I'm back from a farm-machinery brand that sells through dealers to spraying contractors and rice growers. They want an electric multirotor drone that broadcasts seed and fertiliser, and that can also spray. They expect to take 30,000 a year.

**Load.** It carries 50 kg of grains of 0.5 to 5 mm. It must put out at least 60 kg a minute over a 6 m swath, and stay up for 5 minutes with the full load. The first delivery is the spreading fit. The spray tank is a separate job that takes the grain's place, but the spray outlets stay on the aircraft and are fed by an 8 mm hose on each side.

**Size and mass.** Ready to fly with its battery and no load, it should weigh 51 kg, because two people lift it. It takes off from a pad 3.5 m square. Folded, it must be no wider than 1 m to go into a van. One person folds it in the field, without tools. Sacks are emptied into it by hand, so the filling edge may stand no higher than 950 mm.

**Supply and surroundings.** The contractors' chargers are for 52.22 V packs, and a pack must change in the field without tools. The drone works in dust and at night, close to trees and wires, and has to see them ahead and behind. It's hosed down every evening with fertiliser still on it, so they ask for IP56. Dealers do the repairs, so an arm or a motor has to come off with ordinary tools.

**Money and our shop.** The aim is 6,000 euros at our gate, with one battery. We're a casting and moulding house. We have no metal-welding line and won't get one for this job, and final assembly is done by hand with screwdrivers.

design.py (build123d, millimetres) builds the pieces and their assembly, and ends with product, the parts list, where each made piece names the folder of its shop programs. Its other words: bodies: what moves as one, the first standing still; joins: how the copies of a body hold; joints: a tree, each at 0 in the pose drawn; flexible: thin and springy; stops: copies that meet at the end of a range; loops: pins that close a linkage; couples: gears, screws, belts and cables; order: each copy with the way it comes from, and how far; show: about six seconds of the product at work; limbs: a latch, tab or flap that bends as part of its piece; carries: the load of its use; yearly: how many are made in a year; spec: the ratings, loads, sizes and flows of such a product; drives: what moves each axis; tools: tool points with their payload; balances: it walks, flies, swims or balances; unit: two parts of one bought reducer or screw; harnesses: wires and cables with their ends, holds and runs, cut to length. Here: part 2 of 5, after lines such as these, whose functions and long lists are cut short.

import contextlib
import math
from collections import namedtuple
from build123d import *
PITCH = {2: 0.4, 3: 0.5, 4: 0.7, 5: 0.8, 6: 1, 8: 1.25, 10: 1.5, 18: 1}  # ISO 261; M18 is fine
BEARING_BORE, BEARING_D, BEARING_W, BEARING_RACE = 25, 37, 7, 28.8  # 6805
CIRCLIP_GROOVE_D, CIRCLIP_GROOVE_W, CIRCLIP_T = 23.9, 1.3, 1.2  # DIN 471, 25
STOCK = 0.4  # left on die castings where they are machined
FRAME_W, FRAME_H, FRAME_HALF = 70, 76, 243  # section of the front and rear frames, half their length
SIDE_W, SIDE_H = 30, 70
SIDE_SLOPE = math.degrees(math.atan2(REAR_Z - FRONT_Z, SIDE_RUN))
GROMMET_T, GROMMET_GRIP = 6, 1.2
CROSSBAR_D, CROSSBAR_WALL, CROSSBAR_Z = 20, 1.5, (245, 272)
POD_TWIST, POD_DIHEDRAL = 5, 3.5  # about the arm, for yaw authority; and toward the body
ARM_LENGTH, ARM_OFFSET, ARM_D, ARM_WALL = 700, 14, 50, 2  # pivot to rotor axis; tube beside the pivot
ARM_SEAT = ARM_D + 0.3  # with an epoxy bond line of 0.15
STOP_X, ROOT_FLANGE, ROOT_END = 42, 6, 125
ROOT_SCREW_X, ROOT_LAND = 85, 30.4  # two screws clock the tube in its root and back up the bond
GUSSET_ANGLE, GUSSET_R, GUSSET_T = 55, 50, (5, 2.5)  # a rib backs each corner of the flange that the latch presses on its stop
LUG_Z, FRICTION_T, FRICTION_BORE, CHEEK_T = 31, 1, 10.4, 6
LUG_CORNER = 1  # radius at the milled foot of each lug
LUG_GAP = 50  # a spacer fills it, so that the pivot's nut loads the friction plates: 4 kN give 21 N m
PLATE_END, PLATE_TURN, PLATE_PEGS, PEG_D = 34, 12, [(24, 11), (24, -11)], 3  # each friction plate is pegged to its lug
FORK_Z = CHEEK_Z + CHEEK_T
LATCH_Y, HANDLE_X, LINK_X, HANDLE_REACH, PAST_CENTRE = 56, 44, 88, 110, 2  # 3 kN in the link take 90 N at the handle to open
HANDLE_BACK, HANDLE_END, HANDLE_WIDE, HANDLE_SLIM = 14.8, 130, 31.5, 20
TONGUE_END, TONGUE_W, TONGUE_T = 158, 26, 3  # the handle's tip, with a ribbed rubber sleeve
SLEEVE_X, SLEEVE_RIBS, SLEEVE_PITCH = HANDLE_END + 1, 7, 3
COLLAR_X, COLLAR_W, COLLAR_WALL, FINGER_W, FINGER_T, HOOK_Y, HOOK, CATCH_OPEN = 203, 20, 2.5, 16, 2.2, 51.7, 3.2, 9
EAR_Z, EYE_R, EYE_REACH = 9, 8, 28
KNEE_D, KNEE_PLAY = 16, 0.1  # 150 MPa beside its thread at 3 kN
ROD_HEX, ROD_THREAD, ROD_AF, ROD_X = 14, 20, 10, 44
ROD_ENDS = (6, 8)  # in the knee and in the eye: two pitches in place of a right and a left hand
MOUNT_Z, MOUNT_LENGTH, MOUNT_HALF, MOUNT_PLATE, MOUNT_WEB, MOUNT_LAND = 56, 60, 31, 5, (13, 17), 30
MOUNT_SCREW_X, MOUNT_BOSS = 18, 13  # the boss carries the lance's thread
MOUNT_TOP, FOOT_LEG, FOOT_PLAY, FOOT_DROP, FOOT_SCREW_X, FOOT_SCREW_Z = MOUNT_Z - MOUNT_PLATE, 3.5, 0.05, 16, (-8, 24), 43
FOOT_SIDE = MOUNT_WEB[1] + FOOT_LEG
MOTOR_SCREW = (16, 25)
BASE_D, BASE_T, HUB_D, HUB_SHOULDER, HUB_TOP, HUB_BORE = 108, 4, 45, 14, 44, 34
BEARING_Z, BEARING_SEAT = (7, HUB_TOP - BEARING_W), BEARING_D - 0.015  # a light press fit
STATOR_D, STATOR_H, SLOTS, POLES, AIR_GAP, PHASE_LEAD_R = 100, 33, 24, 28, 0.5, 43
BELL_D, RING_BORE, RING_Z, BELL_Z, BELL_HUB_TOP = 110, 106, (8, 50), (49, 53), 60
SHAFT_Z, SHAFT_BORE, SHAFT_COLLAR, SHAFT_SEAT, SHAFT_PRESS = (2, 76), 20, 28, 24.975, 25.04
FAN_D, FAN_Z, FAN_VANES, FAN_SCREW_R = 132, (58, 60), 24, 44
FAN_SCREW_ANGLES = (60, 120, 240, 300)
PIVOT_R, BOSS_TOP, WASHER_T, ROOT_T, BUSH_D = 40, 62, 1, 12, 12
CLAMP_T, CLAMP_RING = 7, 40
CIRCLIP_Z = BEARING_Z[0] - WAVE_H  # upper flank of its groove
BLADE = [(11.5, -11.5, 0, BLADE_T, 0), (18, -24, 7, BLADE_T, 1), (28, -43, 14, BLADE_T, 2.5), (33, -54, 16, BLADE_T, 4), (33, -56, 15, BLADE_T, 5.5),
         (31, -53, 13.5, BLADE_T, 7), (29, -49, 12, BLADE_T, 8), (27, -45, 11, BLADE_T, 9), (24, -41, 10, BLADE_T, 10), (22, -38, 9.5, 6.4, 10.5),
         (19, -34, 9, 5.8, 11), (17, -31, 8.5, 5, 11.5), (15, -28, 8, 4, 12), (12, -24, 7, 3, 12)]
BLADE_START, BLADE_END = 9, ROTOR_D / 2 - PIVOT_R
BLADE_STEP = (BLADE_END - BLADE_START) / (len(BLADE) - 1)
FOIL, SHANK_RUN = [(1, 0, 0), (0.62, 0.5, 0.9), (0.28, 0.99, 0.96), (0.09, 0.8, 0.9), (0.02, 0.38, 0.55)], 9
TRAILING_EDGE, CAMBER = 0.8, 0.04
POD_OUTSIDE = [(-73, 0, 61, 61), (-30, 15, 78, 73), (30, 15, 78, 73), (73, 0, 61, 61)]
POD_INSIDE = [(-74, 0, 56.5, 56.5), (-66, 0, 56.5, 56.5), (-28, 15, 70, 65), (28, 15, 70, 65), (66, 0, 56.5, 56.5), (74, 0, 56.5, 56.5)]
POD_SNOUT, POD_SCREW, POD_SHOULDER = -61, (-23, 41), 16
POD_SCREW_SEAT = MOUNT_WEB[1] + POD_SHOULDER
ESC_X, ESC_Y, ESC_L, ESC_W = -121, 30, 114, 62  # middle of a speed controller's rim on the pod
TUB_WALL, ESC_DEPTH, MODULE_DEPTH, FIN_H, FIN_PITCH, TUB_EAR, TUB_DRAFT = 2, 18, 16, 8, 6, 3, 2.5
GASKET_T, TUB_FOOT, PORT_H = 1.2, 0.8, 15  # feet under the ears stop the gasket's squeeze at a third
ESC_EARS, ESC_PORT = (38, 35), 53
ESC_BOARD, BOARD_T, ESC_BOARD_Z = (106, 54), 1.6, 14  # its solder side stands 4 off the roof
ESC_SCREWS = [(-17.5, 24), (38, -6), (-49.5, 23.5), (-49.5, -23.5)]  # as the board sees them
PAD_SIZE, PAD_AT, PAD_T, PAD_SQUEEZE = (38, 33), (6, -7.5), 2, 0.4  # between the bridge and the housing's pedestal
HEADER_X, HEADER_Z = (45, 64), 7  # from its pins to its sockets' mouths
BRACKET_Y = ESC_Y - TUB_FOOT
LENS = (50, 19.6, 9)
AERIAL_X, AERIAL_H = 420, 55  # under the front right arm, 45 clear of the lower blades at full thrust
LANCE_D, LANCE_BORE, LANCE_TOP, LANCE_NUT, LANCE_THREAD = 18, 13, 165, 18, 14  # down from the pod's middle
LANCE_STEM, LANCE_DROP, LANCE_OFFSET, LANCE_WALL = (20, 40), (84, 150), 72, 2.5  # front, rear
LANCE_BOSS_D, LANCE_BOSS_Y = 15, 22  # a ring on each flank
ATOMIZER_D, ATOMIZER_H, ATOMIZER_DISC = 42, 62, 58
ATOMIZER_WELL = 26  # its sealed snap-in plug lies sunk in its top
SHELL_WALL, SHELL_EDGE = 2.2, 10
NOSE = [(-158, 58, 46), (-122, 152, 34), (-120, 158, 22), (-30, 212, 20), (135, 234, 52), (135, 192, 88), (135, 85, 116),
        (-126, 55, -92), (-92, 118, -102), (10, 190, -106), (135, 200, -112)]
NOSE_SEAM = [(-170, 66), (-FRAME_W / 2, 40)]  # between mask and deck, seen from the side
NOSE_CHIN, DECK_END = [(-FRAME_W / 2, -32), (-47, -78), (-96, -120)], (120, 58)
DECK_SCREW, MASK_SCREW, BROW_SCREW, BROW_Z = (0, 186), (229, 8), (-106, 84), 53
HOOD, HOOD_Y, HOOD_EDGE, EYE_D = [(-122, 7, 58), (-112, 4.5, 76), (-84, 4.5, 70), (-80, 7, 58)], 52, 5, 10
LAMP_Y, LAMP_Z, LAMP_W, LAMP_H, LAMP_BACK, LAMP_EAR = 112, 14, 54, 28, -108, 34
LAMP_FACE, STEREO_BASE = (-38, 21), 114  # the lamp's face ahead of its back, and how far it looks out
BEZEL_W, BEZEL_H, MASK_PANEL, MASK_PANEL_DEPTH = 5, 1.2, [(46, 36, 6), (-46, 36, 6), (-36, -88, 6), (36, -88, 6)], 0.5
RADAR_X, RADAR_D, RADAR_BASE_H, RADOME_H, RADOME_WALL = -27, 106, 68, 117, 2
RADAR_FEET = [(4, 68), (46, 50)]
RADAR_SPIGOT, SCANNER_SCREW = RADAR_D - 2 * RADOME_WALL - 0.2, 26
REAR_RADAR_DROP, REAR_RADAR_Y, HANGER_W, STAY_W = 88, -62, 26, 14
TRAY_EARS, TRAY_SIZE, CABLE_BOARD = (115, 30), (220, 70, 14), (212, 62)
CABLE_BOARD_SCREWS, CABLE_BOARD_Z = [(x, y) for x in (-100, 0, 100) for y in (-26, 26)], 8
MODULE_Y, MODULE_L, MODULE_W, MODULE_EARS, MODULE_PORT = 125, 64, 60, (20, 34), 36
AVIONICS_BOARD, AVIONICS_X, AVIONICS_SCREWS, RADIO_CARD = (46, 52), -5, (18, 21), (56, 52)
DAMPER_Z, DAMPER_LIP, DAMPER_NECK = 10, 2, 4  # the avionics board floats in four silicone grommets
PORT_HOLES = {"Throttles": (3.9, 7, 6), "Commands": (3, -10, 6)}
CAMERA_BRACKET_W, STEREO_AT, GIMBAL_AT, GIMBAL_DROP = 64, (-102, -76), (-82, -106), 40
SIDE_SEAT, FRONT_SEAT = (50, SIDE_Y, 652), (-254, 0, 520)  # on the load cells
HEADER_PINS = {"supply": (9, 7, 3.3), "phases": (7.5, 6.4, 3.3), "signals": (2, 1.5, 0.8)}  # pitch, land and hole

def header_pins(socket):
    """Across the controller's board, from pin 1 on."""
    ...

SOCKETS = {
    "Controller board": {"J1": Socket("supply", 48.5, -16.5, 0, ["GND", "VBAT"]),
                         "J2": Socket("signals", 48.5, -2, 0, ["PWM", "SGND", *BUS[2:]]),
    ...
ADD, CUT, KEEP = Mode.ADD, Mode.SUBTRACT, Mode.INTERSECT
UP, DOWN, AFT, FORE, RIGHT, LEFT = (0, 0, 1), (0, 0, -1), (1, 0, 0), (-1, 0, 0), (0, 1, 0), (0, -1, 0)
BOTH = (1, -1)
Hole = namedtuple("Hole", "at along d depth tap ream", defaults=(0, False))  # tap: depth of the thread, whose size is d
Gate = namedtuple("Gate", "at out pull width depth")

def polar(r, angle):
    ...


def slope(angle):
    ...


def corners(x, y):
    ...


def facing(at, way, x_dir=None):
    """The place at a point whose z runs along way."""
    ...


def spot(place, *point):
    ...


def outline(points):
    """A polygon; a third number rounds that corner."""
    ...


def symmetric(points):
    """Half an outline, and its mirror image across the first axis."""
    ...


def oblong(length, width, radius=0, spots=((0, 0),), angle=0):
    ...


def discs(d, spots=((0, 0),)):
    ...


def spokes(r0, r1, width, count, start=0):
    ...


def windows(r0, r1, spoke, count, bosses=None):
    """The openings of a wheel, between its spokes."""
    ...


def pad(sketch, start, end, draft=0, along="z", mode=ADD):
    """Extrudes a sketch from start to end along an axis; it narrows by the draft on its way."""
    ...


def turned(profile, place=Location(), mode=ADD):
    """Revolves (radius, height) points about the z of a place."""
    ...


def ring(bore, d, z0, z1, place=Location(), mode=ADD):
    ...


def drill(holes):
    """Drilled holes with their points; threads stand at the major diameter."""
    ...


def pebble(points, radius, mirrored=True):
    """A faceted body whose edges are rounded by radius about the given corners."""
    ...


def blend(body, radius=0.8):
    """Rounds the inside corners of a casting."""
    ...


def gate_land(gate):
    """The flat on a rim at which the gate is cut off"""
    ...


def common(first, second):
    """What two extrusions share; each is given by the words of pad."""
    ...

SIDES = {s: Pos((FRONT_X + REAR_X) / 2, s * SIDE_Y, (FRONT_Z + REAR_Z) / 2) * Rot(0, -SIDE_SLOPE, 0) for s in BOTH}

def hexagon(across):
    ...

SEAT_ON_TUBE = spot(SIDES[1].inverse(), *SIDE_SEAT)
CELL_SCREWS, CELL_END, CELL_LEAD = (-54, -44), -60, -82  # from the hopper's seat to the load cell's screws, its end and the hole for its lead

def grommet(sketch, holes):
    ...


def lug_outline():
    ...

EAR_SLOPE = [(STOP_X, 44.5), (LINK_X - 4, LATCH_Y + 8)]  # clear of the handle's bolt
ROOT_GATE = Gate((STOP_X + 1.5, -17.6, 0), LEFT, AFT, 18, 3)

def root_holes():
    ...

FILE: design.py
def make_arm_root(cast=False):
    axis, face = facing((0, ARM_OFFSET, 0), AFT), STOP_X + ROOT_FLANGE
    flange = oblong(62, 2 * FORK_Z, 5, [(13.5, 0)])
    rib = common((outline([(face, ARM_D / 2), (face, GUSSET_R), (ROOT_END, ARM_D / 2)]), -10, 10),
                 (outline(symmetric([(face, GUSSET_T[0] / 2), (ROOT_END, GUSSET_T[1] / 2)])), 0, 80, 0, "y"))
    with BuildPart() as gussets:
        add([Pos(0, ARM_OFFSET, 0) * Rot(s * GUSSET_ANGLE, 0, 0) * rib for s in BOTH])
        pad(flange, STOP_X, ROOT_END, 2, "x", KEEP)
    with BuildPart() as root:
        pad(flange, STOP_X, face, 2, "x")
        turned([(0, face), (29.2, face), (27.8, ROOT_END), (0, ROOT_END)], axis)
        pad(oblong(12, 2 * ROOT_LAND, 2, [(ARM_OFFSET, 0)]), face, ROOT_SCREW_X + 9, 1, "x")
        add(gussets.part)
        for s in BOTH:
            wedge = outline([(STOP_X, s * (LUG_GAP / 2 - 1.4)), (STOP_X, s * (LUG_Z + 1.2)), (-16, s * (LUG_Z + 0.2)), (-16, s * (LUG_GAP / 2 - 0.2))])
            add(common((lug_outline(), -40, 40), (wedge, -50, 50, 0, "y")))
            ear = outline([(STOP_X, 36), *EAR_SLOPE, (LINK_X + 8, LATCH_Y + 7.5, 7), (LINK_X + 14, 36)])
            wedge = outline([(STOP_X, s * (EAR_Z - 0.8)), (STOP_X, s * 14), (LINK_X + 16, s * 12.9), (LINK_X + 16, s * (EAR_Z + 0.3))])
            add(common((ear, -40, 40), (wedge, 0, 80, 0, "y")))
        turned([(0, STOP_X), (22.6, STOP_X), (ARM_SEAT / 2 - STOCK, ROOT_END), (0, ROOT_END)], axis, CUT)
        blend(root.part)
        gate_land(ROOT_GATE)
        if not cast:
            turned([(0, face), (ARM_SEAT / 2, face), (ARM_SEAT / 2, ROOT_END - 0.5), (ARM_SEAT / 2 + 0.5, ROOT_END), (0, ROOT_END)], axis, CUT)
            pad(oblong(2 * STOP_X, 10, LUG_CORNER, [(0, s * (LUG_Z + 5)) for s in BOTH]), -60, 60, along="y", mode=CUT)
            pad(oblong(2 * STOP_X, LUG_GAP, LUG_CORNER), -60, 60, along="y", mode=CUT)
            drill(root_holes())
    return root.part


def make_friction_plate():
    """Its bevelled rim leads the arm in between the fork's cheeks."""
    plan = outline(symmetric([(-14, 10.5, 9), (PLATE_END, 22, 3)]))
    with BuildPart() as plate:
        pad(plan, 0, FRICTION_T / 2)
        pad(plan, FRICTION_T / 2, FRICTION_T, 65)
        pad(discs(PEG_D + 0.1, PLATE_PEGS), 0, -2)
        pad(discs(PEG_D + 0.1, PLATE_PEGS), -2, -2.5, 30)
        pad(discs(FRICTION_BORE), 0, FRICTION_T, mode=CUT)
    return plate.part


def handle_holes():
    """Pivot, knee, and the hole through which the link's pin is driven."""
    return [Hole((0, 0, HANDLE_WIDE), DOWN, 6.1, 2 * HANDLE_WIDE + 1, ream=True), Hole((HANDLE_REACH, 0, HANDLE_SLIM), DOWN, KNEE_D + KNEE_PLAY, 2 * HANDLE_SLIM + 1, ream=True),
            Hole((*polar(LINK_X - HANDLE_X, PAST_CENTRE), HANDLE_WIDE), DOWN, 7, 2 * HANDLE_WIDE)]


def tongue(grip=0):
    """The handle's tip, or the sleeve's bore, which is smaller by its grip."""
    with BuildPart() as tip:
        pad(oblong(TONGUE_END - HANDLE_END + 4, TONGUE_W - 2 * grip, spots=[((TONGUE_END + HANDLE_END) / 2 - 2, 0)]),
            HANDLE_BACK - grip, HANDLE_BACK - TONGUE_T + grip, 2, "y")
    return tip.part


def make_latch_handle(cast=False):
    """A channel about its pivot, open toward the arm."""
    plan = lambda wall, past: outline(symmetric([(-8 - past, HANDLE_WIDE - wall), (24, HANDLE_WIDE - wall, 30),
                                                 (66, HANDLE_SLIM - wall, 30), (HANDLE_END + past, HANDLE_SLIM - wall)]))
    with BuildPart() as handle:
        pad(plan(0, 0), HANDLE_BACK, -13, 1.2, "y")
        pad(plan(3.5, 5), -13, HANDLE_BACK - TONGUE_T, 2, "y", CUT)
        pad(outline([(-9, -14), (-9, -9), (HANDLE_REACH - 24, -9), (HANDLE_REACH - 10, -12.9), (HANDLE_REACH + 9, -12.9),
                     (HANDLE_END + 1, HANDLE_BACK - 7), (HANDLE_END + 1, -14)]), -40, 40, mode=CUT)
        blend(handle.part)
        add(tongue())
        if not cast:
            drill(handle_holes())
    return handle.part


def make_handle_sleeve():
    section = lambda wall: oblong(TONGUE_T + 2 * wall, TONGUE_W + 2 * wall, wall + 1, [(HANDLE_BACK - TONGUE_T / 2, 0)])
    with BuildPart() as sleeve:
        pad(section(2), SLEEVE_X, SLEEVE_X + SLEEVE_PITCH * (SLEEVE_RIBS - 0.5), along="x")
        for x in (SLEEVE_X + SLEEVE_PITCH * k for k in range(SLEEVE_RIBS)):
            pad(section(3), x, x + SLEEVE_PITCH / 2, along="x")
        add(tongue(0.2), mode=CUT)
    return sleeve.part


COLLAR_OUT = ARM_SEAT / 2 + COLLAR_WALL


def make_arm_collar():
    """About the tube's axis, y toward the latch. The closing handle rides down the hook's ramp."""
    hook = outline([(0, HOOK_Y), (-HOOK, HOOK_Y + 0.05), (-HOOK, HOOK_Y + 1), (0, HOOK_Y + 7)])
    with BuildPart() as collar:
        pad(discs(2 * COLLAR_OUT), 0, COLLAR_W, 0.6, "x")
        pad(oblong(HOOK_Y + 14, FINGER_W, 4, [(HOOK_Y / 2 + 7, 0)]), 0, FINGER_T, 1, "x")
        add(common((hook, -FINGER_W, FINGER_W), (oblong(200, FINGER_W - 4), 0, -HOOK, 1, "x")))
        pad(discs(ARM_SEAT + 0.2), 0, COLLAR_W, 0.55, "x", CUT)
    return collar.part


EYE_HALF = EYE_R


def eye_section():
    return outline(symmetric([(-EYE_R, EYE_R, EYE_R - 1), (EYE_REACH, EYE_R)]))


def eye_holes():
    return [Hole((0, 0, EYE_HALF), DOWN, 6.2, 2 * EYE_HALF + 1), Hole((EYE_REACH, 0, 0), FORE, ROD_ENDS[1], 19, 16)]


def make_latch_eye():
    with BuildPart() as eye:
        pad(eye_section(), -EYE_HALF, EYE_HALF)
        drill(eye_holes())
    return eye.part


def rod_profile(d):
    """A threaded end with its chamfer and relief."""
    end, shoulder, root = ROD_HEX / 2 + ROD_THREAD, ROD_HEX / 2, round(d / 2 - 0.65 * PITCH[d], 2)
    return [(root, end), (d / 2, end - d / 2 + root), (d / 2, shoulder + 2), (root, shoulder + 2), (root, shoulder)]


def make_latch_rod():
    """A turn of its hexagon changes the link's length by 0.25; a jam nut keeps the setting."""
    with BuildPart() as rod:
        pad(hexagon(ROD_AF), -ROD_HEX / 2, ROD_HEX / 2)
        for d, turn in zip(ROD_ENDS, (0, 180)):
            turned([(0, ROD_HEX / 2 + ROD_THREAD), *rod_profile(d), (0, ROD_HEX / 2)], Rot(turn, 0, 0))
    return rod.part


def knee_holes():
    return [Hole((-KNEE_D / 2, 0, 0), AFT, ROD_ENDS[0], KNEE_D + 5, KNEE_D + 2)]


def make_rod_shaft():
    with BuildPart() as shaft:
        pad(discs(KNEE_D), -HANDLE_SLIM, HANDLE_SLIM)
        drill(knee_holes())
    return shaft.part


TUBE_LENGTH = ARM_LENGTH + MOUNT_LENGTH / 2 - STOP_X - ROOT_FLANGE


def make_arm_tube(roll=0):
    """About the middle of the pod. The root's screw holes, rolled by that angle, set the pod's twist."""
    with BuildPart() as tube:
        ring(ARM_D - 2 * ARM_WALL, ARM_D, MOUNT_LENGTH / 2 - TUBE_LENGTH, MOUNT_LENGTH / 2, facing((0, 0, 0), AFT))
        pad(discs(4.2, [(MOUNT_SCREW_X, 0)]), -ARM_D, ARM_D, along="y", mode=CUT)
        ring(0, 4.5, -ARM_D, ARM_D, Pos(ROOT_SCREW_X - ARM_LENGTH - 0.1, 0, 0) * Rot(roll, 0, 0), CUT)
        pad(oblong(30, 18, 8, [(-5, 0)]), 0, -ARM_D, mode=CUT)
        pad(discs(8, [(AERIAL_X - ARM_LENGTH, 0)]), 0, -ARM_D, mode=CUT)  # drain, or the aerial's seat
    return tube.part


def make_aerial():
    with BuildPart() as aerial:
        turned([(0, -12), (3.95, -12), (3.95, 0), (13, 0), (13, 5), (6.5, 14), (5.5, AERIAL_H, 3), (0, AERIAL_H)])
    return aerial.part


def make_arm_detector():
    with BuildPart() as switch:
        pad(oblong(30, 14, 2, [(10, 0)]), 0, 3)
        pad(oblong(20, 14, 2, [(15, 0)]), 0, 9)
        pad(oblong(10, 14, spots=[(21, 0)]), 0, 1, mode=CUT)
        pad(discs(3.4), 0, 3, mode=CUT)
    return switch.part


# ================================================================ pod
TUBE_IN_POD = Rot(0, POD_DIHEDRAL, 0)


def mount_section():
    with BuildSketch() as section:
        SlotCenterToCenter(3, ARM_D + 5.6, rotation=90)
        Rectangle(2 * MOUNT_LAND, 12)
        add(oblong(MOUNT_WEB[1] - MOUNT_WEB[0], 2 * MOUNT_TOP, spots=[(s * sum(MOUNT_WEB) / 2, 0) for s in BOTH]))
        add(oblong(2 * MOUNT_WEB[1], MOUNT_BOSS, spots=[(0, s * (MOUNT_TOP - MOUNT_BOSS / 2)) for s in BOTH]))
        add(oblong(20, MOUNT_BOSS, 2, [(0, MOUNT_TOP - 2.5 - MOUNT_BOSS / 2)]), mode=CUT)
        Circle(ARM_SEAT / 2 - 2.5, mode=CUT)
    return section.sketch


def mount_holes():
    holes = [Hole((x, y, z), (0, -y / MOUNT_WEB[1], 0), 5, *((10.4, 9) if z > 0 else (9.4, 8))) for x in FOOT_SCREW_X for y, z in corners(MOUNT_WEB[1], FOOT_SCREW_Z)]
    holes += [Hole((POD_SCREW[0], y, z), (0, -y / MOUNT_WEB[1], 0), 4, 11, 9.5) for y, z in corners(MOUNT_WEB[1], POD_SCREW[1])]
    holes += [Hole(spot(TUBE_IN_POD, MOUNT_SCREW_X, s * MOUNT_LAND, 0), (0, -s, 0), 4, 9, 7) for s in BOTH]
    return holes + [Hole((0, 0, -MOUNT_TOP), UP, LANCE_D, 31, MOUNT_BOSS + 2.5)]


def make_motor_mount():
    with BuildPart() as mount:
        pad(mount_section(), -MOUNT_LENGTH / 2, MOUNT_LENGTH / 2, along="x")
        ring(0, ARM_SEAT, -MOUNT_LENGTH, MOUNT_LENGTH, TUBE_IN_POD * facing((0, 0, 0), AFT), CUT)
        drill(mount_holes())
    return mount.part


def foot_section():
    """Down from the motor's base."""
    inner, end = MOUNT_WEB[1] + FOOT_PLAY, -MOUNT_PLATE - FOOT_DROP
    half = [(MOUNT_HALF, 0, 1), (MOUNT_HALF, -MOUNT_PLATE, 1), (FOOT_SIDE, -MOUNT_PLATE, 0.8), (FOOT_SIDE, end, 1), (inner + 1, end), (inner, end + 1), (inner, -MOUNT_PLATE)]
    return outline(half + [(-y, *rest) for y, *rest in half[::-1]])


def foot_holes():
    side = lambda x, z, d: [Hole((x, s * FOOT_SIDE, z - MOUNT_Z), (0, -s, 0), d, FOOT_LEG + 1) for s in BOTH]
    return {"motor": [Hole((x, y, 0), DOWN, 4.5, MOUNT_PLATE + 1) for x, y in corners(*MOTOR_SCREW)],
            "mount": [hole for x in FOOT_SCREW_X for hole in side(x, FOOT_SCREW_Z, 5.3)],
            "cover": side(*POD_SCREW, 5.5),
            "lance": [Hole((0, 0, 0), DOWN, 2 * LANCE_COLLAR[0] + 1, MOUNT_PLATE + 1)]}


def make_motor_foot():
    with BuildPart() as foot:
        pad(foot_section(), -MOUNT_LENGTH / 2, MOUNT_LENGTH / 2, along="x")
        drill(sum(foot_holes().values(), []))
    return foot.part


def base_holes():
    return [Hole((x, y, 0), UP, 4, 14, 12) for x, y in corners(*MOTOR_SCREW)]


def base_bore():
    """Two bearing seats with their lead-ins, and the shoulders between them."""
    r, low, high = BEARING_SEAT / 2, BEARING_Z[0] + BEARING_W, BEARING_Z[1]
    return [(r + 0.5, 0), (r, 0.5), (r, low), (HUB_BORE / 2, low), (HUB_BORE / 2, high), (r, high), (r, HUB_TOP - 0.5), (r + 0.5, HUB_TOP)]


def make_motor_base(cast=False):
    r = HUB_D / 2
    with BuildPart() as base:
        turned([(HUB_BORE / 2 - STOCK, -STOCK), (BASE_D / 2, -STOCK), (BASE_D / 2 - 0.3, 7), (51.5, 7), (51, BASE_T), (r + 2.5, BASE_T, 1),
                (r + 2.2, HUB_SHOULDER + STOCK), (r + 0.9, HUB_SHOULDER + STOCK), (r + STOCK, HUB_TOP), (HUB_BORE / 2 - 1.6, HUB_TOP)])
        pad(windows(37, 50, 7, 6), BASE_T, -STOCK, 5, mode=CUT)
        pad(discs(12, corners(*MOTOR_SCREW)), BASE_T - 1, 8.5, 3)
        if not cast:
            pad(discs(BASE_D + 2), -1, 0, mode=CUT)
            turned([(0, 0), *base_bore(), (0, HUB_TOP)], mode=CUT)
            turned([(r, HUB_SHOULDER), (r + 5, HUB_SHOULDER), (r + 5, HUB_TOP), (r - 0.5, HUB_TOP), (r, HUB_TOP - 0.5)], mode=CUT)
            drill(base_holes())
    return base.part


def make_stator():
    low = HUB_TOP - STATOR_H
    with BuildPart() as stator:
        ring(HUB_D + 0.05, HUB_D + 5, HUB_SHOULDER, HUB_TOP)
        pad(spokes(HUB_D / 2 + 1, 36, 3, 6), HUB_SHOULDER, HUB_TOP)
        ring(71, 79, low, HUB_TOP)
        pad(spokes(38, 47.5, 8.6, SLOTS), low - 3, HUB_TOP + 3)  # coils
        pad(oblong(18, 7, 3, [(0, PHASE_LEAD_R)]), 0, low)  # sleeve round the leads
        add(common((spokes(46, 52, 10.5, SLOTS), low, HUB_TOP), (discs(STATOR_D), low, HUB_TOP)))
    return stator.part


def make_magnet_ring():
    with BuildPart() as rotor:
        ring(RING_BORE, BELL_D, *RING_Z)
        pad(spokes(STATOR_D / 2 + AIR_GAP, RING_BORE / 2 + 0.5, 9.5, POLES), HUB_TOP - STATOR_H, HUB_TOP)
    return rotor.part


BLADE_PIVOTS = [(PIVOT_R, 0), (-PIVOT_R, 0)]
FAN_SCREWS = [polar(FAN_SCREW_R, a) for a in FAN_SCREW_ANGLES]
SPIGOT_D, SPIGOT_Z = RING_BORE - 0.06, 46
CLAMP_GATE, BLADE_GATE = Gate((PIVOT_R + 15.1, 0, 1.2), AFT, UP, 5, 2.4), Gate((-15.1, 0, 0), FORE, UP, 5, 3)


def bell_holes():
    return [Hole((x, y, BOSS_TOP), DOWN, 8, 19, 16) for x, y in BLADE_PIVOTS] + [Hole((x, y, BELL_Z[1]), DOWN, 2, 7, 5) for x, y in FAN_SCREWS]


def make_motor_bell(cast=False):
    (low, high), r = BELL_Z, BEARING_BORE / 2
    with BuildPart() as bell:
        turned([(r - STOCK, HUB_TOP - STOCK), (14, HUB_TOP - STOCK), (17, 46), (17.3, low), (50, low), (50.3, SPIGOT_Z), (SPIGOT_D / 2 + 0.3, SPIGOT_Z),
                (SPIGOT_D / 2 + 0.5, RING_Z[1] - STOCK), (BELL_D / 2, RING_Z[1] - STOCK), (BELL_D / 2 - 0.2, high), (17.3, high), (17, BELL_HUB_TOP),
                (r - 1.1, BELL_HUB_TOP)])
        pad(windows(22, 48.5, 9, 6, oblong(2 * BELL_D, 21)), high, low, 5, mode=CUT)
        pad(discs(19, BLADE_PIVOTS), high, BOSS_TOP, 2)
        pad(discs(6.2, BLADE_PIVOTS), BOSS_TOP, low, 2.7, mode=CUT)
        blend(bell.part)
        if not cast:
            turned([(0, 40), (20, 40), (20, HUB_TOP), (r, HUB_TOP), (r, BELL_HUB_TOP), (0, BELL_HUB_TOP)], mode=CUT)
            ring(SPIGOT_D, BELL_D + 2, 40, RING_Z[1], mode=CUT)
            drill(bell_holes())
    return bell.part


def shaft_profile():
    """From the circlip's end to the collar: seats f5, which slide through the bearings, then the bell's press seat."""
    r = SHAFT_SEAT / 2
    return [(r - 0.5, SHAFT_Z[0]), (r, SHAFT_Z[0] + 0.5), (r, HUB_TOP), (SHAFT_PRESS / 2, HUB_TOP + 1), (SHAFT_PRESS / 2, BELL_HUB_TOP),
            (SHAFT_COLLAR / 2, BELL_HUB_TOP), (SHAFT_COLLAR / 2, SHAFT_Z[1])]


def make_motor_shaft():
    with BuildPart() as shaft:
        turned([(SHAFT_BORE / 2, SHAFT_Z[0]), *shaft_profile(), (SHAFT_BORE / 2, SHAFT_Z[1])])
        ring(CIRCLIP_GROOVE_D, 30, CIRCLIP_Z - CIRCLIP_GROOVE_W, CIRCLIP_Z, mode=CUT)
    return shaft.part


def make_shaft_cap():
    with BuildPart() as cap:
        turned([(0, 0), (8.5, 0), (8.5, -6), (SHAFT_BORE / 2 - 0.5, -6), (SHAFT_BORE / 2 + 0.25, -5), (SHAFT_BORE / 2 + 0.25, 0), (13, 0), (13, 2), (0, 2)])
    return cap.part


def make_fan_cover():
    low, high = FAN_Z
    with BuildPart() as cover:
        turned([(0, low), (56, low), (FAN_D / 2, low - 1.5), (FAN_D / 2, high - 1.5), (56, high), (0, high)])
        pad(spokes(52, FAN_D / 2 - 0.6, 1.4, FAN_VANES, 7.5), low + 0.2, BELL_Z[1], 1)
        pad(discs(6, FAN_SCREWS), low, BELL_Z[1], 1)
        pad(discs(48), high, low, 1, mode=CUT)
        pad(discs(22, BLADE_PIVOTS), high, low, 1, mode=CUT)
        pad(discs(2.5, FAN_SCREWS), high, BELL_Z[1], 0.6, mode=CUT)
    return cover.part


def clamp_holes():
    return [Hole((x, y, CLAMP_T), DOWN, 8.1, CLAMP_T + 1) for x, y in BLADE_PIVOTS]


def make_blade_clamp(cast=False):
    with BuildSketch() as plan:
        SlotCenterToCenter(2 * PIVOT_R, 30)
        Circle(CLAMP_RING / 2 + 1)
        fillet([v for v in plan.vertices() if abs(v.X) < PIVOT_R / 2], 12)
    with BuildPart() as clamp:
        pad(plan.sketch, 0, CLAMP_T - 2, 8)
        pad(discs(18, BLADE_PIVOTS), CLAMP_T - 2, CLAMP_T, 15)
        pad(discs(CLAMP_RING + 0.4), 0, -12, 1.6)
        pad(discs(SHAFT_COLLAR + 1.5), -12, CLAMP_T, 2.4, mode=CUT)
        blend(clamp.part)
        gate_land(CLAMP_GATE)
        if not cast:
            drill(clamp_holes())
    return clamp.part


def blade_point(k, hand, u, share=0, side=0):
    """On section k, at u of its chord: on the camber line, or on its upper or lower side."""
    lead, trail, pitch, thickness, rise = BLADE[k]
    y, camber = lead - u * (lead - trail), 4 * CAMBER * min(pitch / 7, 1) * (lead - trail) * u * (1 - u)
    half = (TRAILING_EDGE + share * (thickness - TRAILING_EDGE)) / 2
    return Vector(BLADE_START + k * BLADE_STEP, hand * y, rise + y * slope(pitch) + camber + side * half)


def blade_section(k, hand):
    """A cambered aerofoil with a blunt trailing edge."""
    foil = [(u, slim + (full - slim) * max(1 - k / SHANK_RUN, 0) ** 2) for u, slim, full in FOIL]
    points = [blade_point(k, hand, *p, 1) for p in foil] + [blade_point(k, hand, 0)] + [blade_point(k, hand, *p, -1) for p in foil[::-1]]
    return Face(Wire([Edge.make_spline(points, parameters=list(range(len(points)))), Edge.make_line(points[-1], points[0])]))


def blade(hand):
    sections = [blade_section(k, hand) for k in range(len(BLADE))]
    with BuildPart() as body:
        loft(sections)
        for s in BOTH:
            pad(discs(30), 0, s * ROOT_T / 2, 2)
            pad(windows(8.6, 12.8, 2, 4), s * ROOT_T / 2, s * 1.8, 2, mode=CUT)
        pad(discs(BUSH_D + 0.2), -ROOT_T / 2, ROOT_T / 2, mode=CUT)
        gate_land(BLADE_GATE)
    return body.part


def make_ccw_blade():
    return blade(1)


def make_cw_blade():
    return blade(-1)


def pod_body(rows):
    with BuildPart() as body:
        for z, x, length, width in rows:
            with BuildSketch(Plane.XY.offset(z)):
                with Locations((x, 0)):
                    Ellipse(length, width)
        loft(ruled=True)
    return body.part


POD_SCREWS = [(POD_SCREW[0], s * POD_SCREW[1]) for s in BOTH]


def pod_room():
    with BuildPart() as room:
        add(pod_body(POD_INSIDE))
        pad(oblong(80, ESC_W + 6, 4, [(-38, 0)]), -1, 56, 2, "y")
        pad(discs(18, POD_SCREWS), 60, FOOT_SIDE, 2, "y", CUT)
        pad(oblong(10, 8, 1, [(-MOTOR_SCREW[0], s * (MOUNT_TOP - 1.5)) for s in BOTH]), 0, MOUNT_HALF, 1, "y")  # for a motor screw's head
    return room.part


def make_pod_cover():
    """One foam half; the other is the same, turned over."""
    with BuildPart() as cover:
        add(pod_body(POD_OUTSIDE))
        pad(oblong(70, ESC_W + 19, 5, [(POD_SNOUT + 35, 0)]), -1, 62, 2, "y")
        pad(oblong(240, 2 * POD_OUTSIDE[-1][0] - 1), 0, 80, 1, "y", KEEP)
        add(pod_room(), mode=CUT)
        pad(discs(12, POD_SCREWS), 75, POD_SCREW_SEAT, 1.5, "y", CUT)
        pad(discs(6, POD_SCREWS), POD_SCREW_SEAT, FOOT_SIDE, 1, "y", CUT)
    return cover.part


def tub_port(length, port):
    return oblong(12, port, spots=[(length / 2, 0)]), 0, PORT_H, TUB_DRAFT


def finned_tub(length, width, depth, ears, port):
    """A die-cast cover about the middle of its rim, with a notch in its +x end."""
    count, roof = int(length - 16) // FIN_PITCH + 1, depth + TUB_WALL
    pad(oblong(length, width, 4), 0, roof, TUB_DRAFT)
    pad(oblong(9, 2 * ears[1] + 9, 4, [(s * ears[0], 0) for s in BOTH]), 0, TUB_EAR, 3)
    pad(discs(7, corners(*ears)), 0, -TUB_FOOT, 5)
    pad(oblong(2.2, width - 3, spots=[((k - (count - 1) / 2) * FIN_PITCH, 0) for k in range(count)]), roof, roof + FIN_H, 3.4)
    pad(oblong(length - 2 * TUB_WALL, width - 2 * TUB_WALL, 2), 0, depth, TUB_DRAFT, mode=CUT)
    pad(*tub_port(length, port), mode=CUT)
    pad(discs(4, corners(*ears)), TUB_EAR, -TUB_FOOT, 5, mode=CUT)


def controller_holes():
    """For the board's screws, and for the light behind the lens."""
    return [Hole((x, -y, ESC_BOARD_Z), UP, 2, 4.7, 4) for x, y in ESC_SCREWS] + [Hole((-ESC_L / 2, 0, 9), AFT, 10, 3)]


def make_controller_housing(cast=False):
    with BuildPart() as housing:
        finned_tub(ESC_L, ESC_W, ESC_DEPTH, ESC_EARS, ESC_PORT)
        pad(oblong(PAD_SIZE[0] + 1, PAD_SIZE[1] + 1, 2, [PAD_AT]), ESC_DEPTH, ESC_BOARD_Z + PAD_T - PAD_SQUEEZE, 7)
        pad(discs(5.2, [(x, -y) for x, y in ESC_SCREWS]), ESC_DEPTH, ESC_BOARD_Z, 5)
        if not cast:
            drill(controller_holes())
    return housing.part

def make_controller_header():
    """Fills the housing's notch; its pins are soldered through the board."""
    with BuildPart() as header:
        pad(oblong(HEADER_X[1] - ESC_BOARD[0] / 2, ESC_PORT - 0.2, spots=[((HEADER_X[1] + ESC_BOARD[0] / 2) / 2, 0)]), 0, PORT_H - 0.1, TUB_DRAFT)
        pad(oblong(HEADER_X[1] - HEADER_X[0], ESC_PORT - 2, spots=[(sum(HEADER_X) / 2, 0)]), 2, ESC_BOARD_Z - BOARD_T)
    return header.part


def gasket(length, width):
    with BuildPart() as seal:
        pad(oblong(length, width, 4), 0, GASKET_T)
        pad(oblong(length - 8, width - 8, 2), 0, GASKET_T, mode=CUT)
    return seal.part


def make_controller_gasket():
    return gasket(ESC_L, ESC_W)


def plate(length, width, thickness, radius=2, holes=()):
    with BuildPart() as flat:
        pad(oblong(length, width, radius), 0, thickness)
        for d, spots in holes:
            pad(discs(d, spots), 0, thickness, mode=CUT)
    return flat.part


def make_controller_board():
    pins = [(HEADER_PINS[s.kind][2], [(s.x, y) for y in header_pins(s)]) for s in SOCKETS["Controller board"].values() if s.kind != "signals"]
    return plate(*ESC_BOARD, BOARD_T, holes=[(2.2, ESC_SCREWS), *pins])


def make_thermal_pad():
    return plate(*PAD_SIZE, PAD_T)


def make_controller_lens():
    width, height, depth = LENS
    with BuildPart() as lens:
        pad(oblong(height, width, 3), 0, depth, 3)
        pad(oblong(height - 3.2, width - 3.2, 1.5), 0, depth - 1.6, 3, mode=CUT)
    return lens.part


def bracket_holes():
    holes = [Hole((x, y, 0), DOWN, 3, 11, 9) for x, y in corners(*ESC_EARS)]
    return holes + [Hole((0, -ESC_EARS[1], 0.3 - BRACKET_Y), UP, 3, 14, 12)]


def make_controller_bracket(cast=False):
    """Half a box that grips the tube; its floor shuts the controller."""
    rim, columns = 0.3 - BRACKET_Y, [(0, s * ESC_EARS[1]) for s in BOTH]
    with BuildPart() as half:
        pad(oblong(ESC_L, ESC_W, 4), 0, rim, 0.8)
        pad(oblong(9, 2 * ESC_EARS[1] + 9, 4, [(x * ESC_EARS[0], 0) for x in (-1, 0, 1)]), 0, -2.5, 1)
        pad(discs(6.4, corners(*ESC_EARS)), -2.5, -7.5, 1)
        pad(oblong(2, 2 * ESC_EARS[1]), -2.5, rim + 2, 0.6)
        pad(discs(7, columns), -2.5, rim, 0.6)
        pad(oblong(ESC_L - 4.4, ESC_W - 4.4, 2), rim, -2.2, 0.8, mode=CUT)
        pad(discs(ARM_D, [(0, -BRACKET_Y)]), -ESC_L, ESC_L, along="x", mode=CUT)
        pad(oblong(5, ESC_W + 2, spots=[(s * x, 0) for s in BOTH for x in (12, 22, 32, 42)]), rim, rim + 11, 2, mode=CUT)  # vents
        pad(discs(3.9, columns[:1]), 0, rim, 0.55, mode=CUT)
        pad(discs(3.9, columns[1:]), 0, -16, 0.55, mode=CUT)
        if not cast:
            drill(bracket_holes())
    return half.part


# ================================================================ lance
LANCE_COLLAR = (11, 2)  # radius, thickness
LANCE_END = LANCE_TOP - MOUNT_TOP + LANCE_THREAD
LANCE_THREADS = [(-MOUNT_BOSS, -2), (LANCE_TOP - MOUNT_TOP - LANCE_NUT - 2, LANCE_END)]  # into the mount; for nut and lance


def make_lance_shaft():
    """Stands still inside the lower motor's shaft; z runs down from the mount."""
    r, top, (collar, thick) = LANCE_D / 2, LANCE_THREADS[0][0], LANCE_COLLAR
    with BuildPart() as shaft:
        turned([(LANCE_BORE / 2, top), (r - 0.7, top), (r, top + 0.7), (r, -2), (r - 0.8, -2), (r - 0.8, 0), (collar, 0), LANCE_COLLAR, (r, thick),
                (r, LANCE_END - 0.7), (r - 0.7, LANCE_END), (LANCE_BORE / 2, LANCE_END)])
    return shaft.part


def lance_nut_holes():
    return [Hole((0, 0, LANCE_NUT), DOWN, LANCE_D, LANCE_NUT + 4, LANCE_NUT + 2)]


def make_lance_nut(cast=False):
    with BuildPart() as nut:
        pad(discs(36), 0, 3, 1)
        pad(discs(25), 3, LANCE_NUT, 1)
        pad(spokes(11, 17.5, 2.2, 16), 3, LANCE_NUT - 0.5, 1)
        pad(discs(16.8), LANCE_NUT, 0, 0.6, mode=CUT)
        if not cast:
            drill(lance_nut_holes())
    return nut.part


def lance_channel(rear, inset=0):
    """The slanting part, or the room within it."""
    top, foot = -LANCE_STEM[rear], -LANCE_DROP[rear]
    sides = [(-9, 5, top - 11), (40, 8, top - 9.5), (-LANCE_OFFSET - 10, 9, foot + 13.4), (40, 13, foot + 10.4), (-LANCE_OFFSET - 10, 9, foot + 16)]
    ridge = [(-9.3, 0, top - 10.5), (40, 0, top - 9), (-LANCE_OFFSET - 10.5, 0, foot + 13), (40, 0, foot + 10), (-LANCE_OFFSET - 10.5, 0, foot + 16.3)]
    return pebble(sides + ridge, 12 - inset)


def lance_opening(rear, reach=80):
    """The channel is open toward the outside, where the hose leaves it."""
    top, foot = -LANCE_STEM[rear], -LANCE_DROP[rear]
    return outline([(16, top + 10), (16, top - 16), (26 - LANCE_OFFSET, foot + 8), (26 - LANCE_OFFSET, foot - 10), (reach, foot - 10), (reach, top + 10)])


def lance_bores(rear):
    """The stem's bore; and the atomizer's cup, with the way for its lead."""
    r = ATOMIZER_D / 2
    with BuildPart() as bores:
        pad(discs(16.8), 0, -LANCE_STEM[rear] - 5, 0.6)
        turned([(0, 6), (5.9, 6), (6, 0), (r + 0.1, 0), (r + 0.3, -14), (0, -14)], Pos(-LANCE_OFFSET, 0, -LANCE_DROP[rear]))
    return bores.part


def lance_holes(rear):
    return [Hole((0, 0, 0), DOWN, LANCE_D, LANCE_THREAD + 4, LANCE_THREAD + 2)] + [
        Hole((-LANCE_OFFSET, s * 24, -LANCE_DROP[rear] - 8), (0, -s, 0), 3.4, 4) for s in BOTH]


def lance_gate(rear):
    return Gate((-LANCE_OFFSET - ATOMIZER_D / 2 - 3, 0, -LANCE_DROP[rear]), FORE, RIGHT, 4, 2)


def lance(rear, cast):
    boss = [(-LANCE_OFFSET / 2, -(LANCE_STEM[rear] + LANCE_DROP[rear]) / 2)]
    with BuildPart() as body:
        add(lance_channel(rear))
        pad(discs(25), -LANCE_STEM[rear] - 6, 0, 0.6)
        turned([(0, -14), (ATOMIZER_D / 2 + 2.6, -14), (ATOMIZER_D / 2 + 2.9, 2.4), (0, 3.4)], Pos(-LANCE_OFFSET, 0, -LANCE_DROP[rear]))
        for s in BOTH:
            pad(discs(LANCE_BOSS_D, boss) - discs(LANCE_BOSS_D - 4, boss), s * (LANCE_BOSS_Y - 5), s * LANCE_BOSS_Y, 1.5, "y")
        add(lance_channel(rear, LANCE_WALL), mode=CUT)
        pad(lance_opening(rear), -40, 40, along="y", mode=CUT)
        add(lance_bores(rear), mode=CUT)
        gate_land(lance_gate(rear))
        if not cast:
            drill(lance_holes(rear))
    return body.part


def make_front_lance(cast=False):
    return lance(0, cast)


def make_rear_lance(cast=False):
    return lance(1, cast)


ATOMIZER_PORT = facing((18, 0, -48), (1, 0, 1)) * Pos(0, 0, 18)


def make_atomizer():
    """Motor, drip valve and splash ring, down from its top face."""
    r = ATOMIZER_D / 2
    with BuildPart() as unit:
        turned([(0, 0), (r - 0.5, 0), (r, -0.5), (r, -15), (r + 2, -15), (r + 1, -54), (32, -57), (32, -ATOMIZER_H), (4.05, -ATOMIZER_H), (4.05, -30), (0, -30)])
        ring(5, 11, -18, 0, ATOMIZER_PORT)
        pad(discs(12), 0, -ATOMIZER_WELL, mode=CUT)
        for s in BOTH:
            pad(discs(3, [(0, -8)]), s * r, s * (r - 7), along="y", mode=CUT)
    return unit.part


def flatted(d, flat):
    """A round with one flat, that far from its middle."""
    with BuildSketch() as sketch:
        Circle(d / 2)
        add(oblong(d, d, spots=[(flat + d / 2, 0)]), mode=CUT)
    return sketch.sketch


def make_atomizer_rotor():
    """Up and down from the shoulder that the disc lies on."""
    with BuildPart() as rotor:
        pad(discs(8), 0, 32.9)
        pad(flatted(6, 2.5), 0, -5.5)
        pad(discs(4), -5.5, -13)
    return rotor.part


def make_atomizer_disc():
    with BuildPart() as disc:
        pad(discs(ATOMIZER_DISC), -6, -4, 1)
        pad(discs(11), -4, 0, 1)
        pad(spokes(12, ATOMIZER_DISC / 2 - 0.5, 1.2, 18), -4, -1, 1)
        pad(flatted(6.1, 2.55), 0, -6, mode=CUT)
    return disc.part


# ================================================================ nose
def shell(points):
    with BuildPart() as hollow:
        add(pebble(points, SHELL_EDGE))
        add(pebble(points, SHELL_EDGE - SHELL_WALL), mode=CUT)
    return hollow.part


def screw_wells(points, spots, floor, rim, hole=4.6):
    """Sinks a well for each screw from a shell's skin down to what it is screwed to; rim lies outside the shell."""
    way = math.copysign(1, rim - floor)
    taper = 2 * abs(rim - floor) * slope(1.5)
    with BuildPart() as wells:
        pad(discs(hole + 8.4 + taper, spots), rim, floor, 1.5)
        add(pebble(points, SHELL_EDGE - SHELL_WALL / 2), mode=KEEP)
    add(wells.part)
    pad(discs(hole + 4.4 + taper, spots), rim, floor + way * 2.5, 1.5, mode=CUT)
    pad(discs(hole, spots), floor + way * 2.5, floor, 1, mode=CUT)


def nose_side():
    """All that lies ahead of the seam, seen from the side."""
    return outline([(-200, NOSE_SEAM[0][1]), *NOSE_SEAM, *NOSE_CHIN, (-200, NOSE_CHIN[-1][1])])


LAMP_SCREWS = [(s * LAMP_Y + t * LAMP_EAR, LAMP_Z) for s in BOTH for t in BOTH]


BROW_SCREWS = [(BROW_SCREW[0], s * BROW_SCREW[1]) for s in BOTH]


def brow_holes():
    return [Hole((x, y, BROW_Z), DOWN, 2.4, 6) for x, y in BROW_SCREWS]


def make_nose_mask(cast=False):
    back, lamps = -FRAME_W / 2, [(s * LAMP_Y, LAMP_Z) for s in BOTH]
    with BuildPart() as bosses:
        pad(discs(6.4, LAMP_SCREWS), -170, LAMP_BACK - 3, 0.5, "x")
        pad(oblong(9, 5, 1.5, [(y, BROW_Z - 2) for _, y in BROW_SCREWS]), -170, BROW_SCREW[0] + 5, 0.5, "x")  # tongues for the deck's screws
        add(pebble(NOSE, SHELL_EDGE - SHELL_WALL / 2), mode=KEEP)
        pad(discs(2.4, LAMP_SCREWS), LAMP_BACK - 3, LAMP_BACK - 13, 0.5, "x", CUT)
    with BuildPart() as ears:
        pad(oblong(34, 28, 4, [(s * (MASK_SCREW[0] - 10), 0) for s in BOTH]), back, back - 2.5, 1, "x")
        add(pebble(NOSE, SHELL_EDGE - SHELL_WALL / 2), mode=CUT)
        pad(discs(4.6, corners(*MASK_SCREW)), back - 2.5, back, 1, "x", CUT)
    with BuildPart() as bezels:
        pad(oblong(LAMP_W + 2 * BEZEL_W + 4, LAMP_H + 2 * BEZEL_W + 4, 17, lamps), -115, -175, 3, "x")
        add(pebble(NOSE, SHELL_EDGE + BEZEL_H), mode=KEEP)
        add(pebble(NOSE, SHELL_EDGE - SHELL_WALL / 2), mode=CUT)
    with BuildPart() as panel:
        pad(outline(MASK_PANEL), -175, -125, 1, "x")
        add(pebble(NOSE, SHELL_EDGE - MASK_PANEL_DEPTH), mode=CUT)
    with BuildPart() as mask:
        add(shell(NOSE))
        pad(nose_side(), -300, 300, along="y", mode=KEEP)
        add([bosses.part, ears.part])
        add(bezels.part)
        add(panel.part, mode=CUT)
        pad(oblong(LAMP_W + 2.6, LAMP_H + 2.6, 12, lamps), -175, -115, 1, "x", CUT)
        pad(discs(25, [(s * STEREO_BASE / 2, STEREO_AT[1]) for s in BOTH]), -150, -115, 1, "x", CUT)
        pad(oblong(84, 40, 5, [(0, -117)]), -150, -60, 1, "x", CUT)  # for the camera
        if not cast:
            drill(brow_holes())
    return mask.part


def hood(side, inset=0):
    return Pos(0, side * HOOD_Y, 0) * pebble(HOOD, HOOD_EDGE - inset)


def hood_holes():
    """Square to each hood's face, for its camera."""
    low, high = (Vector(x, 0, z) for x, _, z in HOOD[:2])
    rise = (high - low).normalized()
    inward = Vector(RIGHT).cross(rise)
    return [Hole(high - rise * (EYE_D / 2 - 1) - inward * HOOD_EDGE + (0, s * HOOD_Y, 0), inward, EYE_D + 0.2, SHELL_WALL + 1) for s in BOTH]


def make_nose_deck(cast=False):
    (x0, z0), (x1, z1), (x2, z2) = *NOSE_SEAM, DECK_END
    with BuildPart() as deck:
        for inset, mode in ((0, ADD), (SHELL_WALL, CUT)):
            for body in (pebble(NOSE, SHELL_EDGE - inset), hood(1, inset), hood(-1, inset)):
                add(body, mode=mode)
        pad(outline([(x0, z0 + 0.2), (x1, z1 + 0.2), (x2, z2), (x2 - 8, 150), (x0, 150)]), -300, 300, along="y", mode=KEEP)
        screw_wells(NOSE, [(DECK_SCREW[0], s * DECK_SCREW[1]) for s in BOTH], FRAME_H / 2, 100)
        screw_wells(NOSE, BROW_SCREWS, BROW_Z, 70, 3.3)
        pad(discs(RADAR_D + 5, [(RADAR_X, 0)]), 130, 60, 1, mode=CUT)
        pad(outline(symmetric([(62, 0), (67, 108, 25), (222, 224)])), 140, 50, 1, mode=CUT)  # round the hopper
        if not cast:
            drill(hood_holes())
    return deck.part


def make_upper_camera():
    with BuildPart() as camera:
        turned([(0, -9), (EYE_D / 2, -9), (EYE_D / 2, 0), (EYE_D / 2 + 1, 0), (EYE_D / 2 + 1, 1.2), (4, 1.2), (2.5, -0.5), (0, -0.5)])
    return camera.part


def radar_head():
    """The rim that carries a radome and the floor that carries a scanner, up from z = 0."""
    r = RADAR_SPIGOT / 2
    turned([(14, -2.5), (RADAR_D / 2 - 1, -2.5), (RADAR_D / 2 - 1, 0), (r, 0), (r - 0.1, 5.5), (r - 0.6, 6), (r - 2, 6), (r - 2.2, 0), (14.1, 0)])
    pad(discs(3.5, corners(SCANNER_SCREW, SCANNER_SCREW)), 0, -2.5, 1, mode=CUT)


def make_nose_radar_base():
    r, foot = RADAR_D / 2, -RADAR_BASE_H
    feet = [(x, s * y) for x, y in RADAR_FEET for s in BOTH]
    with BuildPart() as base:
        turned([(0, foot), (r + 8, foot), (r + 0.4, -34), (r, 0), (0, 0)])
        pad(outline(symmetric([(-4, 76, 4), (20, 76, 8), (54, 54, 6), (54, 20)])), foot, foot + 3, 1)
        turned([(0, foot), (r + 5.5, foot), (r - 2.1, -34), (r - 2.5, 0), (0, 0)], mode=CUT)
        radar_head()
        pad(discs(4.6, feet), foot + 3, foot, 1, mode=CUT)
    return base.part


def hanger_holes(width=HANGER_W):
    """For the screw across the slit, and for the crossbar."""
    return [Hole((REAR_RADAR_DROP + 18, 5, -width / 2), LEFT, 4.5, 11), Hole((REAR_RADAR_DROP, 0, 0), DOWN, CROSSBAR_D, width + 1)]


def hanger_collar(width):
    """A slit collar round the crossbar, down from z = 0."""
    bar = [(REAR_RADAR_DROP, 0)]
    pad(discs(CROSSBAR_D + 6.4, bar), 0, -width, 0.6)
    pad(oblong(15, 10 + width * slope(0.6), 1, [(REAR_RADAR_DROP + 16.5, 0)]), 0, -width, 0.6)
    pad(discs(CROSSBAR_D - 0.2, bar), -width, 0, 0.55, mode=CUT)
    pad(oblong(20, 2.6, spots=[(REAR_RADAR_DROP + 16, 0)]), -width, 0, 0.6, mode=CUT)


def make_rear_radar_base(cast=False):
    """Hangs from the crossbar by a slit collar."""
    r = RADAR_D / 2
    with BuildPart() as base:
        turned([(r - 2.5, -2.5), (r - 2.3, -12), (r - 0.2, -12), (r, 0), (r - 2.5, 0)])
        turned([(26, -2.5), (26.4, -36), (28.4, -36), (28.8, -2.5)])
        pad(spokes(27.5, r - 1, 2.2, 4), -2.5, -11, 1)
        radar_head()
        pad(outline(symmetric([(r - 8, 22), (REAR_RADAR_DROP - 2, 12)])), 0, -2.5, 1)
        pad(oblong(27, 2.6, spots=[(r + 11.5, 0)]), -2.5, -11, 1)
        hanger_collar(HANGER_W)
        if not cast:
            drill(hanger_holes())
    return base.part


def make_radar_stay(cast=False):
    """Holds the far end of the rear radome by a second collar."""
    with BuildPart() as stay:
        pad(outline(symmetric([(-16, 16, 12), (REAR_RADAR_DROP - 2, 12)])), 0, -2.5, 1)
        pad(oblong(REAR_RADAR_DROP - 10, 1.8, spots=[(REAR_RADAR_DROP / 2 - 7, 0)]), -2.5, -8, 1)
        hanger_collar(STAY_W)
        if not cast:
            drill(hanger_holes(STAY_W))
    return stay.part


def make_radome():
    r, top = RADAR_D / 2, RADAR_D / 2 - 2.1
    with BuildPart() as dome:
        turned([(r - RADOME_WALL, 0), (r, 0), (top, RADOME_H, 5), (0, RADOME_H), (0, RADOME_H - RADOME_WALL), (top - RADOME_WALL, RADOME_H - RADOME_WALL, 3)])
    return dome.part


def make_radar_drive():
    with BuildPart() as drive:
        turned([(0, 0), (43, 0), (43, 9), (30, 11), (30, 22), (6.05, 22), (6.05, 6), (0, 6)])
        pad(oblong(14, 8, 3), 0, -6)
        pad(discs(3, corners(SCANNER_SCREW, SCANNER_SCREW)), 0, 7.5, mode=CUT)
    return drive.part


def make_radar_antenna():
    with BuildPart() as array:
        turned([(0, 6.1), (6, 6.1), (6, 23), (34, 23), (34, 27), (0, 27)])
        pad(oblong(12, 88, 2), 27, 108)
        pad(oblong(10, 1.5, spots=[(10, y) for y in range(-36, 37, 12)]), 32, 104)
    return array.part


def make_twin_lamp():
    """Its face follows the mask; the other side's lamp is the same, turned over."""
    face = Plane((LAMP_FACE[0], 0, 0), z_dir=(-1, slope(LAMP_FACE[1]), 0), x_dir=UP)
    with BuildPart() as lamp:
        pad(oblong(LAMP_W, LAMP_H, 11), 0, -70, along="x")
        split(bisect_by=face, keep=Keep.BOTTOM)
        pad(oblong(2 * LAMP_EAR + 8, 10, 4), 0, -3, along="x")
        pad(discs(3.2, [(s * LAMP_EAR, 0) for s in BOTH]), 0, -3, along="x", mode=CUT)
        for s in BOTH:
            turned([(0, -6), (3, -7), (9.5, -1), (9.5, 0), (0, 0)], face.location * Pos(0, s * 13, 0), CUT)
    return lamp.part


def bracket_section():
    top, (x0, _), (_, low) = -FRAME_H / 2, STEREO_AT, GIMBAL_AT
    with BuildSketch() as section:
        add(outline([(2, top), (2, top - 3), (-24, top - 3, 3), (-60, low, 4), (x0, low, 3), (x0, -62), (x0 + 3.5, -62),
                     (x0 + 3.5, low + 2.5, 1), (-61.5, low + 2.5, 2), (-25.5, top, 4)]))
    return section.sketch


def camera_bracket_holes():
    return {"frame": [Hole((-8, s * 20, -FRAME_H / 2 - 3), UP, 4.5, 4) for s in BOTH],
            "stereo": [Hole((STEREO_AT[0], s * 24, STEREO_AT[1]), AFT, 3, 7, 5) for s in BOTH],
            "gimbal": [Hole((GIMBAL_AT[0], s * 14, GIMBAL_AT[1] + 2.5), DOWN, 3.4, 4) for s in BOTH]}


def make_camera_bracket():
    with BuildPart() as bracket:
        pad(bracket_section(), -CAMERA_BRACKET_W / 2, CAMERA_BRACKET_W / 2, along="y")
        drill(sum(camera_bracket_holes().values(), []))
    return bracket.part


def make_stereo_bar():
    lenses, screws = [(s * STEREO_BASE / 2, 0) for s in BOTH], [(24, 0), (-24, 0)]
    with BuildPart() as bar:
        pad(oblong(STEREO_BASE + 26, 26, 12), 0, -16, along="x")
        pad(discs(22, lenses), -16, -40, along="x")
        pad(discs(15, lenses), -40, -37, 30, "x", CUT)
        pad(discs(3.4, screws), 0, -16, along="x", mode=CUT)
    return bar.part


def make_gimbal():
    with BuildPart() as yoke:
        pad(oblong(34, 42, 4), 0, -12)
        pad(oblong(28, 62, 4), -12, -17)
        pad(outline([(-14, -14), (14, -14), (14, -GIMBAL_DROP - 14, 13), (-14, -GIMBAL_DROP - 14, 13)]), -24, -17, along="y")
        pad(discs(46, [(0, -GIMBAL_DROP + 2)]), 17, 34, along="y")
        pad(discs(8.1, [(0, -GIMBAL_DROP)]), -22, 26, along="y", mode=CUT)
        pad(discs(3, [(0, 14), (0, -14)]), 0, -8, mode=CUT)
    return yoke.part


def make_camera():
    with BuildPart() as camera:
        pad(oblong(30, 28, 6), -16.8, 16.8, along="y")
        pad(discs(8), -21.5, 25.5, along="y")
        pad(discs(20), -15, -19, along="x")
        pad(discs(15), -19, -17, 30, "x", CUT)
    return camera.part


def make_board_tray():
    length, width, height = TRAY_SIZE
    with BuildPart() as tray:
        pad(oblong(length, width, 5), 0, height, 1)
        pad(oblong(22, 15, 7, corners(TRAY_EARS[0] - 3.5, TRAY_EARS[1])), 0, 3, 1)
        pad(oblong(length - 4, width - 4, 3), height, 2, 1, mode=CUT)
        pad(discs(6.4, CABLE_BOARD_SCREWS), 2, CABLE_BOARD_Z, 1)
        pad(discs(2.4, CABLE_BOARD_SCREWS), CABLE_BOARD_Z, 1.1, 0.5, mode=CUT)
        pad(discs(4.6, corners(*TRAY_EARS)), 3, 0, 1, mode=CUT)
    return tray.part


def make_cable_board():
    return plate(*CABLE_BOARD, BOARD_T, holes=[(3.2, CABLE_BOARD_SCREWS)])


def module_holes():
    return [Hole((AVIONICS_X + x, y, DAMPER_Z), UP, 3, 6, 5.2) for x, y in corners(*AVIONICS_SCREWS)]


def make_module_housing(cast=False):
    with BuildPart() as housing:
        finned_tub(MODULE_L, MODULE_W, MODULE_DEPTH, MODULE_EARS, MODULE_PORT)
        pad(discs(6.8, [h.at[:2] for h in module_holes()]), MODULE_DEPTH, DAMPER_Z, 4)
        if not cast:
            drill(module_holes())
    return housing.part


def make_module_gasket():
    return gasket(MODULE_L, MODULE_W)


def make_port_grommet():
    return grommet(oblong(MODULE_PORT + GROMMET_GRIP, PORT_H + GROMMET_GRIP, 1, [(0, (PORT_H + GROMMET_GRIP) / 2)]), PORT_HOLES)


DAMPER_H = 2 * DAMPER_LIP + BOARD_T


def make_damper():
    with BuildPart() as damper:
        ring(3.05, 7, 0, DAMPER_H)
        ring(DAMPER_NECK, 8, DAMPER_LIP, DAMPER_LIP + BOARD_T, mode=CUT)
    return damper.part


def make_avionics_board():
    return plate(*AVIONICS_BOARD, BOARD_T, holes=[(DAMPER_NECK, corners(*AVIONICS_SCREWS))])


def make_radio_card():
    """As it lies in its housing; its front fills the notch."""
    with BuildPart() as card:
        pad(oblong(*RADIO_CARD, 2), DAMPER_Z, DAMPER_Z - BOARD_T)
        pad(oblong(26, 34, 1, [(AVIONICS_X, 0)]), DAMPER_Z - BOARD_T, 4)
        pad(oblong(8, MODULE_PORT - 0.2, spots=[(MODULE_L / 2 - 2, 0)]), 0, PORT_H - 0.1, TUB_DRAFT)
        pad(oblong(8, MODULE_PORT - 2, spots=[(MODULE_L / 2 - 2, 0)]), 2, PORT_H - 2)
        pad(discs(3.2, [h.at[:2] for h in module_holes()]), 0, DAMPER_Z, mode=CUT)
    return card.part


def make_scale_module():
    ears = [(0, 35), (0, -35)]
    with BuildPart() as module:
        pad(oblong(46, 58, 4), 0, 15, 3)
        pad(oblong(12, 80, 5), 0, 3)
        pad(discs(4.5, ears), 0, 3, mode=CUT)
    return module.part


CELL_BUTTON = 8  # height of the platen that the hopper rests on


def platen(sketch, lips):
    """Each lip is its distance from the button, its direction, and its place along that side; its top leads the hopper's seat in."""
    with BuildPart() as button:
        pad(discs(12), -3, CELL_BUTTON - 3)
        pad(sketch, CELL_BUTTON - 3, CELL_BUTTON)
        for at, angle, middle in lips:
            side = outline([(at - 1, CELL_BUTTON - 3), (at + 4, CELL_BUTTON - 3), (at + 4, CELL_BUTTON + 13), (at + 2.5, CELL_BUTTON + 13), (at, CELL_BUTTON + 10),
                            (at, CELL_BUTTON), (at - 1, CELL_BUTTON)])
            add(Rot(0, 0, angle) * pad(side, middle - 6, middle + 6, along="y", mode=Mode.PRIVATE))
    return button.part


def make_side_load_cell(side=1):
    """Up from the side tube; the beam stands free behind its screws. Lips locate the hopper fore, aft and outboard."""
    foot = spot(SIDES[1].inverse(), *SIDE_SEAT[:2], SIDE_SEAT[2] - CELL_BUTTON) - (SEAT_ON_TUBE.X, 0, SIDE_H / 2)
    screws = [(x, 0) for x in CELL_SCREWS]
    with BuildPart() as cell:
        pad(outline([(CELL_END, 0), (-27, 0), (-27, 2), (14, 2), (14, foot.Z, 2), (-27, foot.Z), (-28, 10), (CELL_END, 10)]), -11, 11, along="y")
        pad(oblong(16, 8, 3.9, [(-16, 12)]), -11, 11, along="y", mode=CUT)
        add(Pos(foot.X, 0, foot.Z) * Rot(0, SIDE_SLOPE, 0) * platen(oblong(47, 25, 3, [(-10, 0)]), [(13.5, 0, 0), (33.5, 180, -6.5 * side), (12.5, 90 * side, 10 * side)]))
        pad(discs(4.5, screws), 0, 10, mode=CUT)
    return cell.part
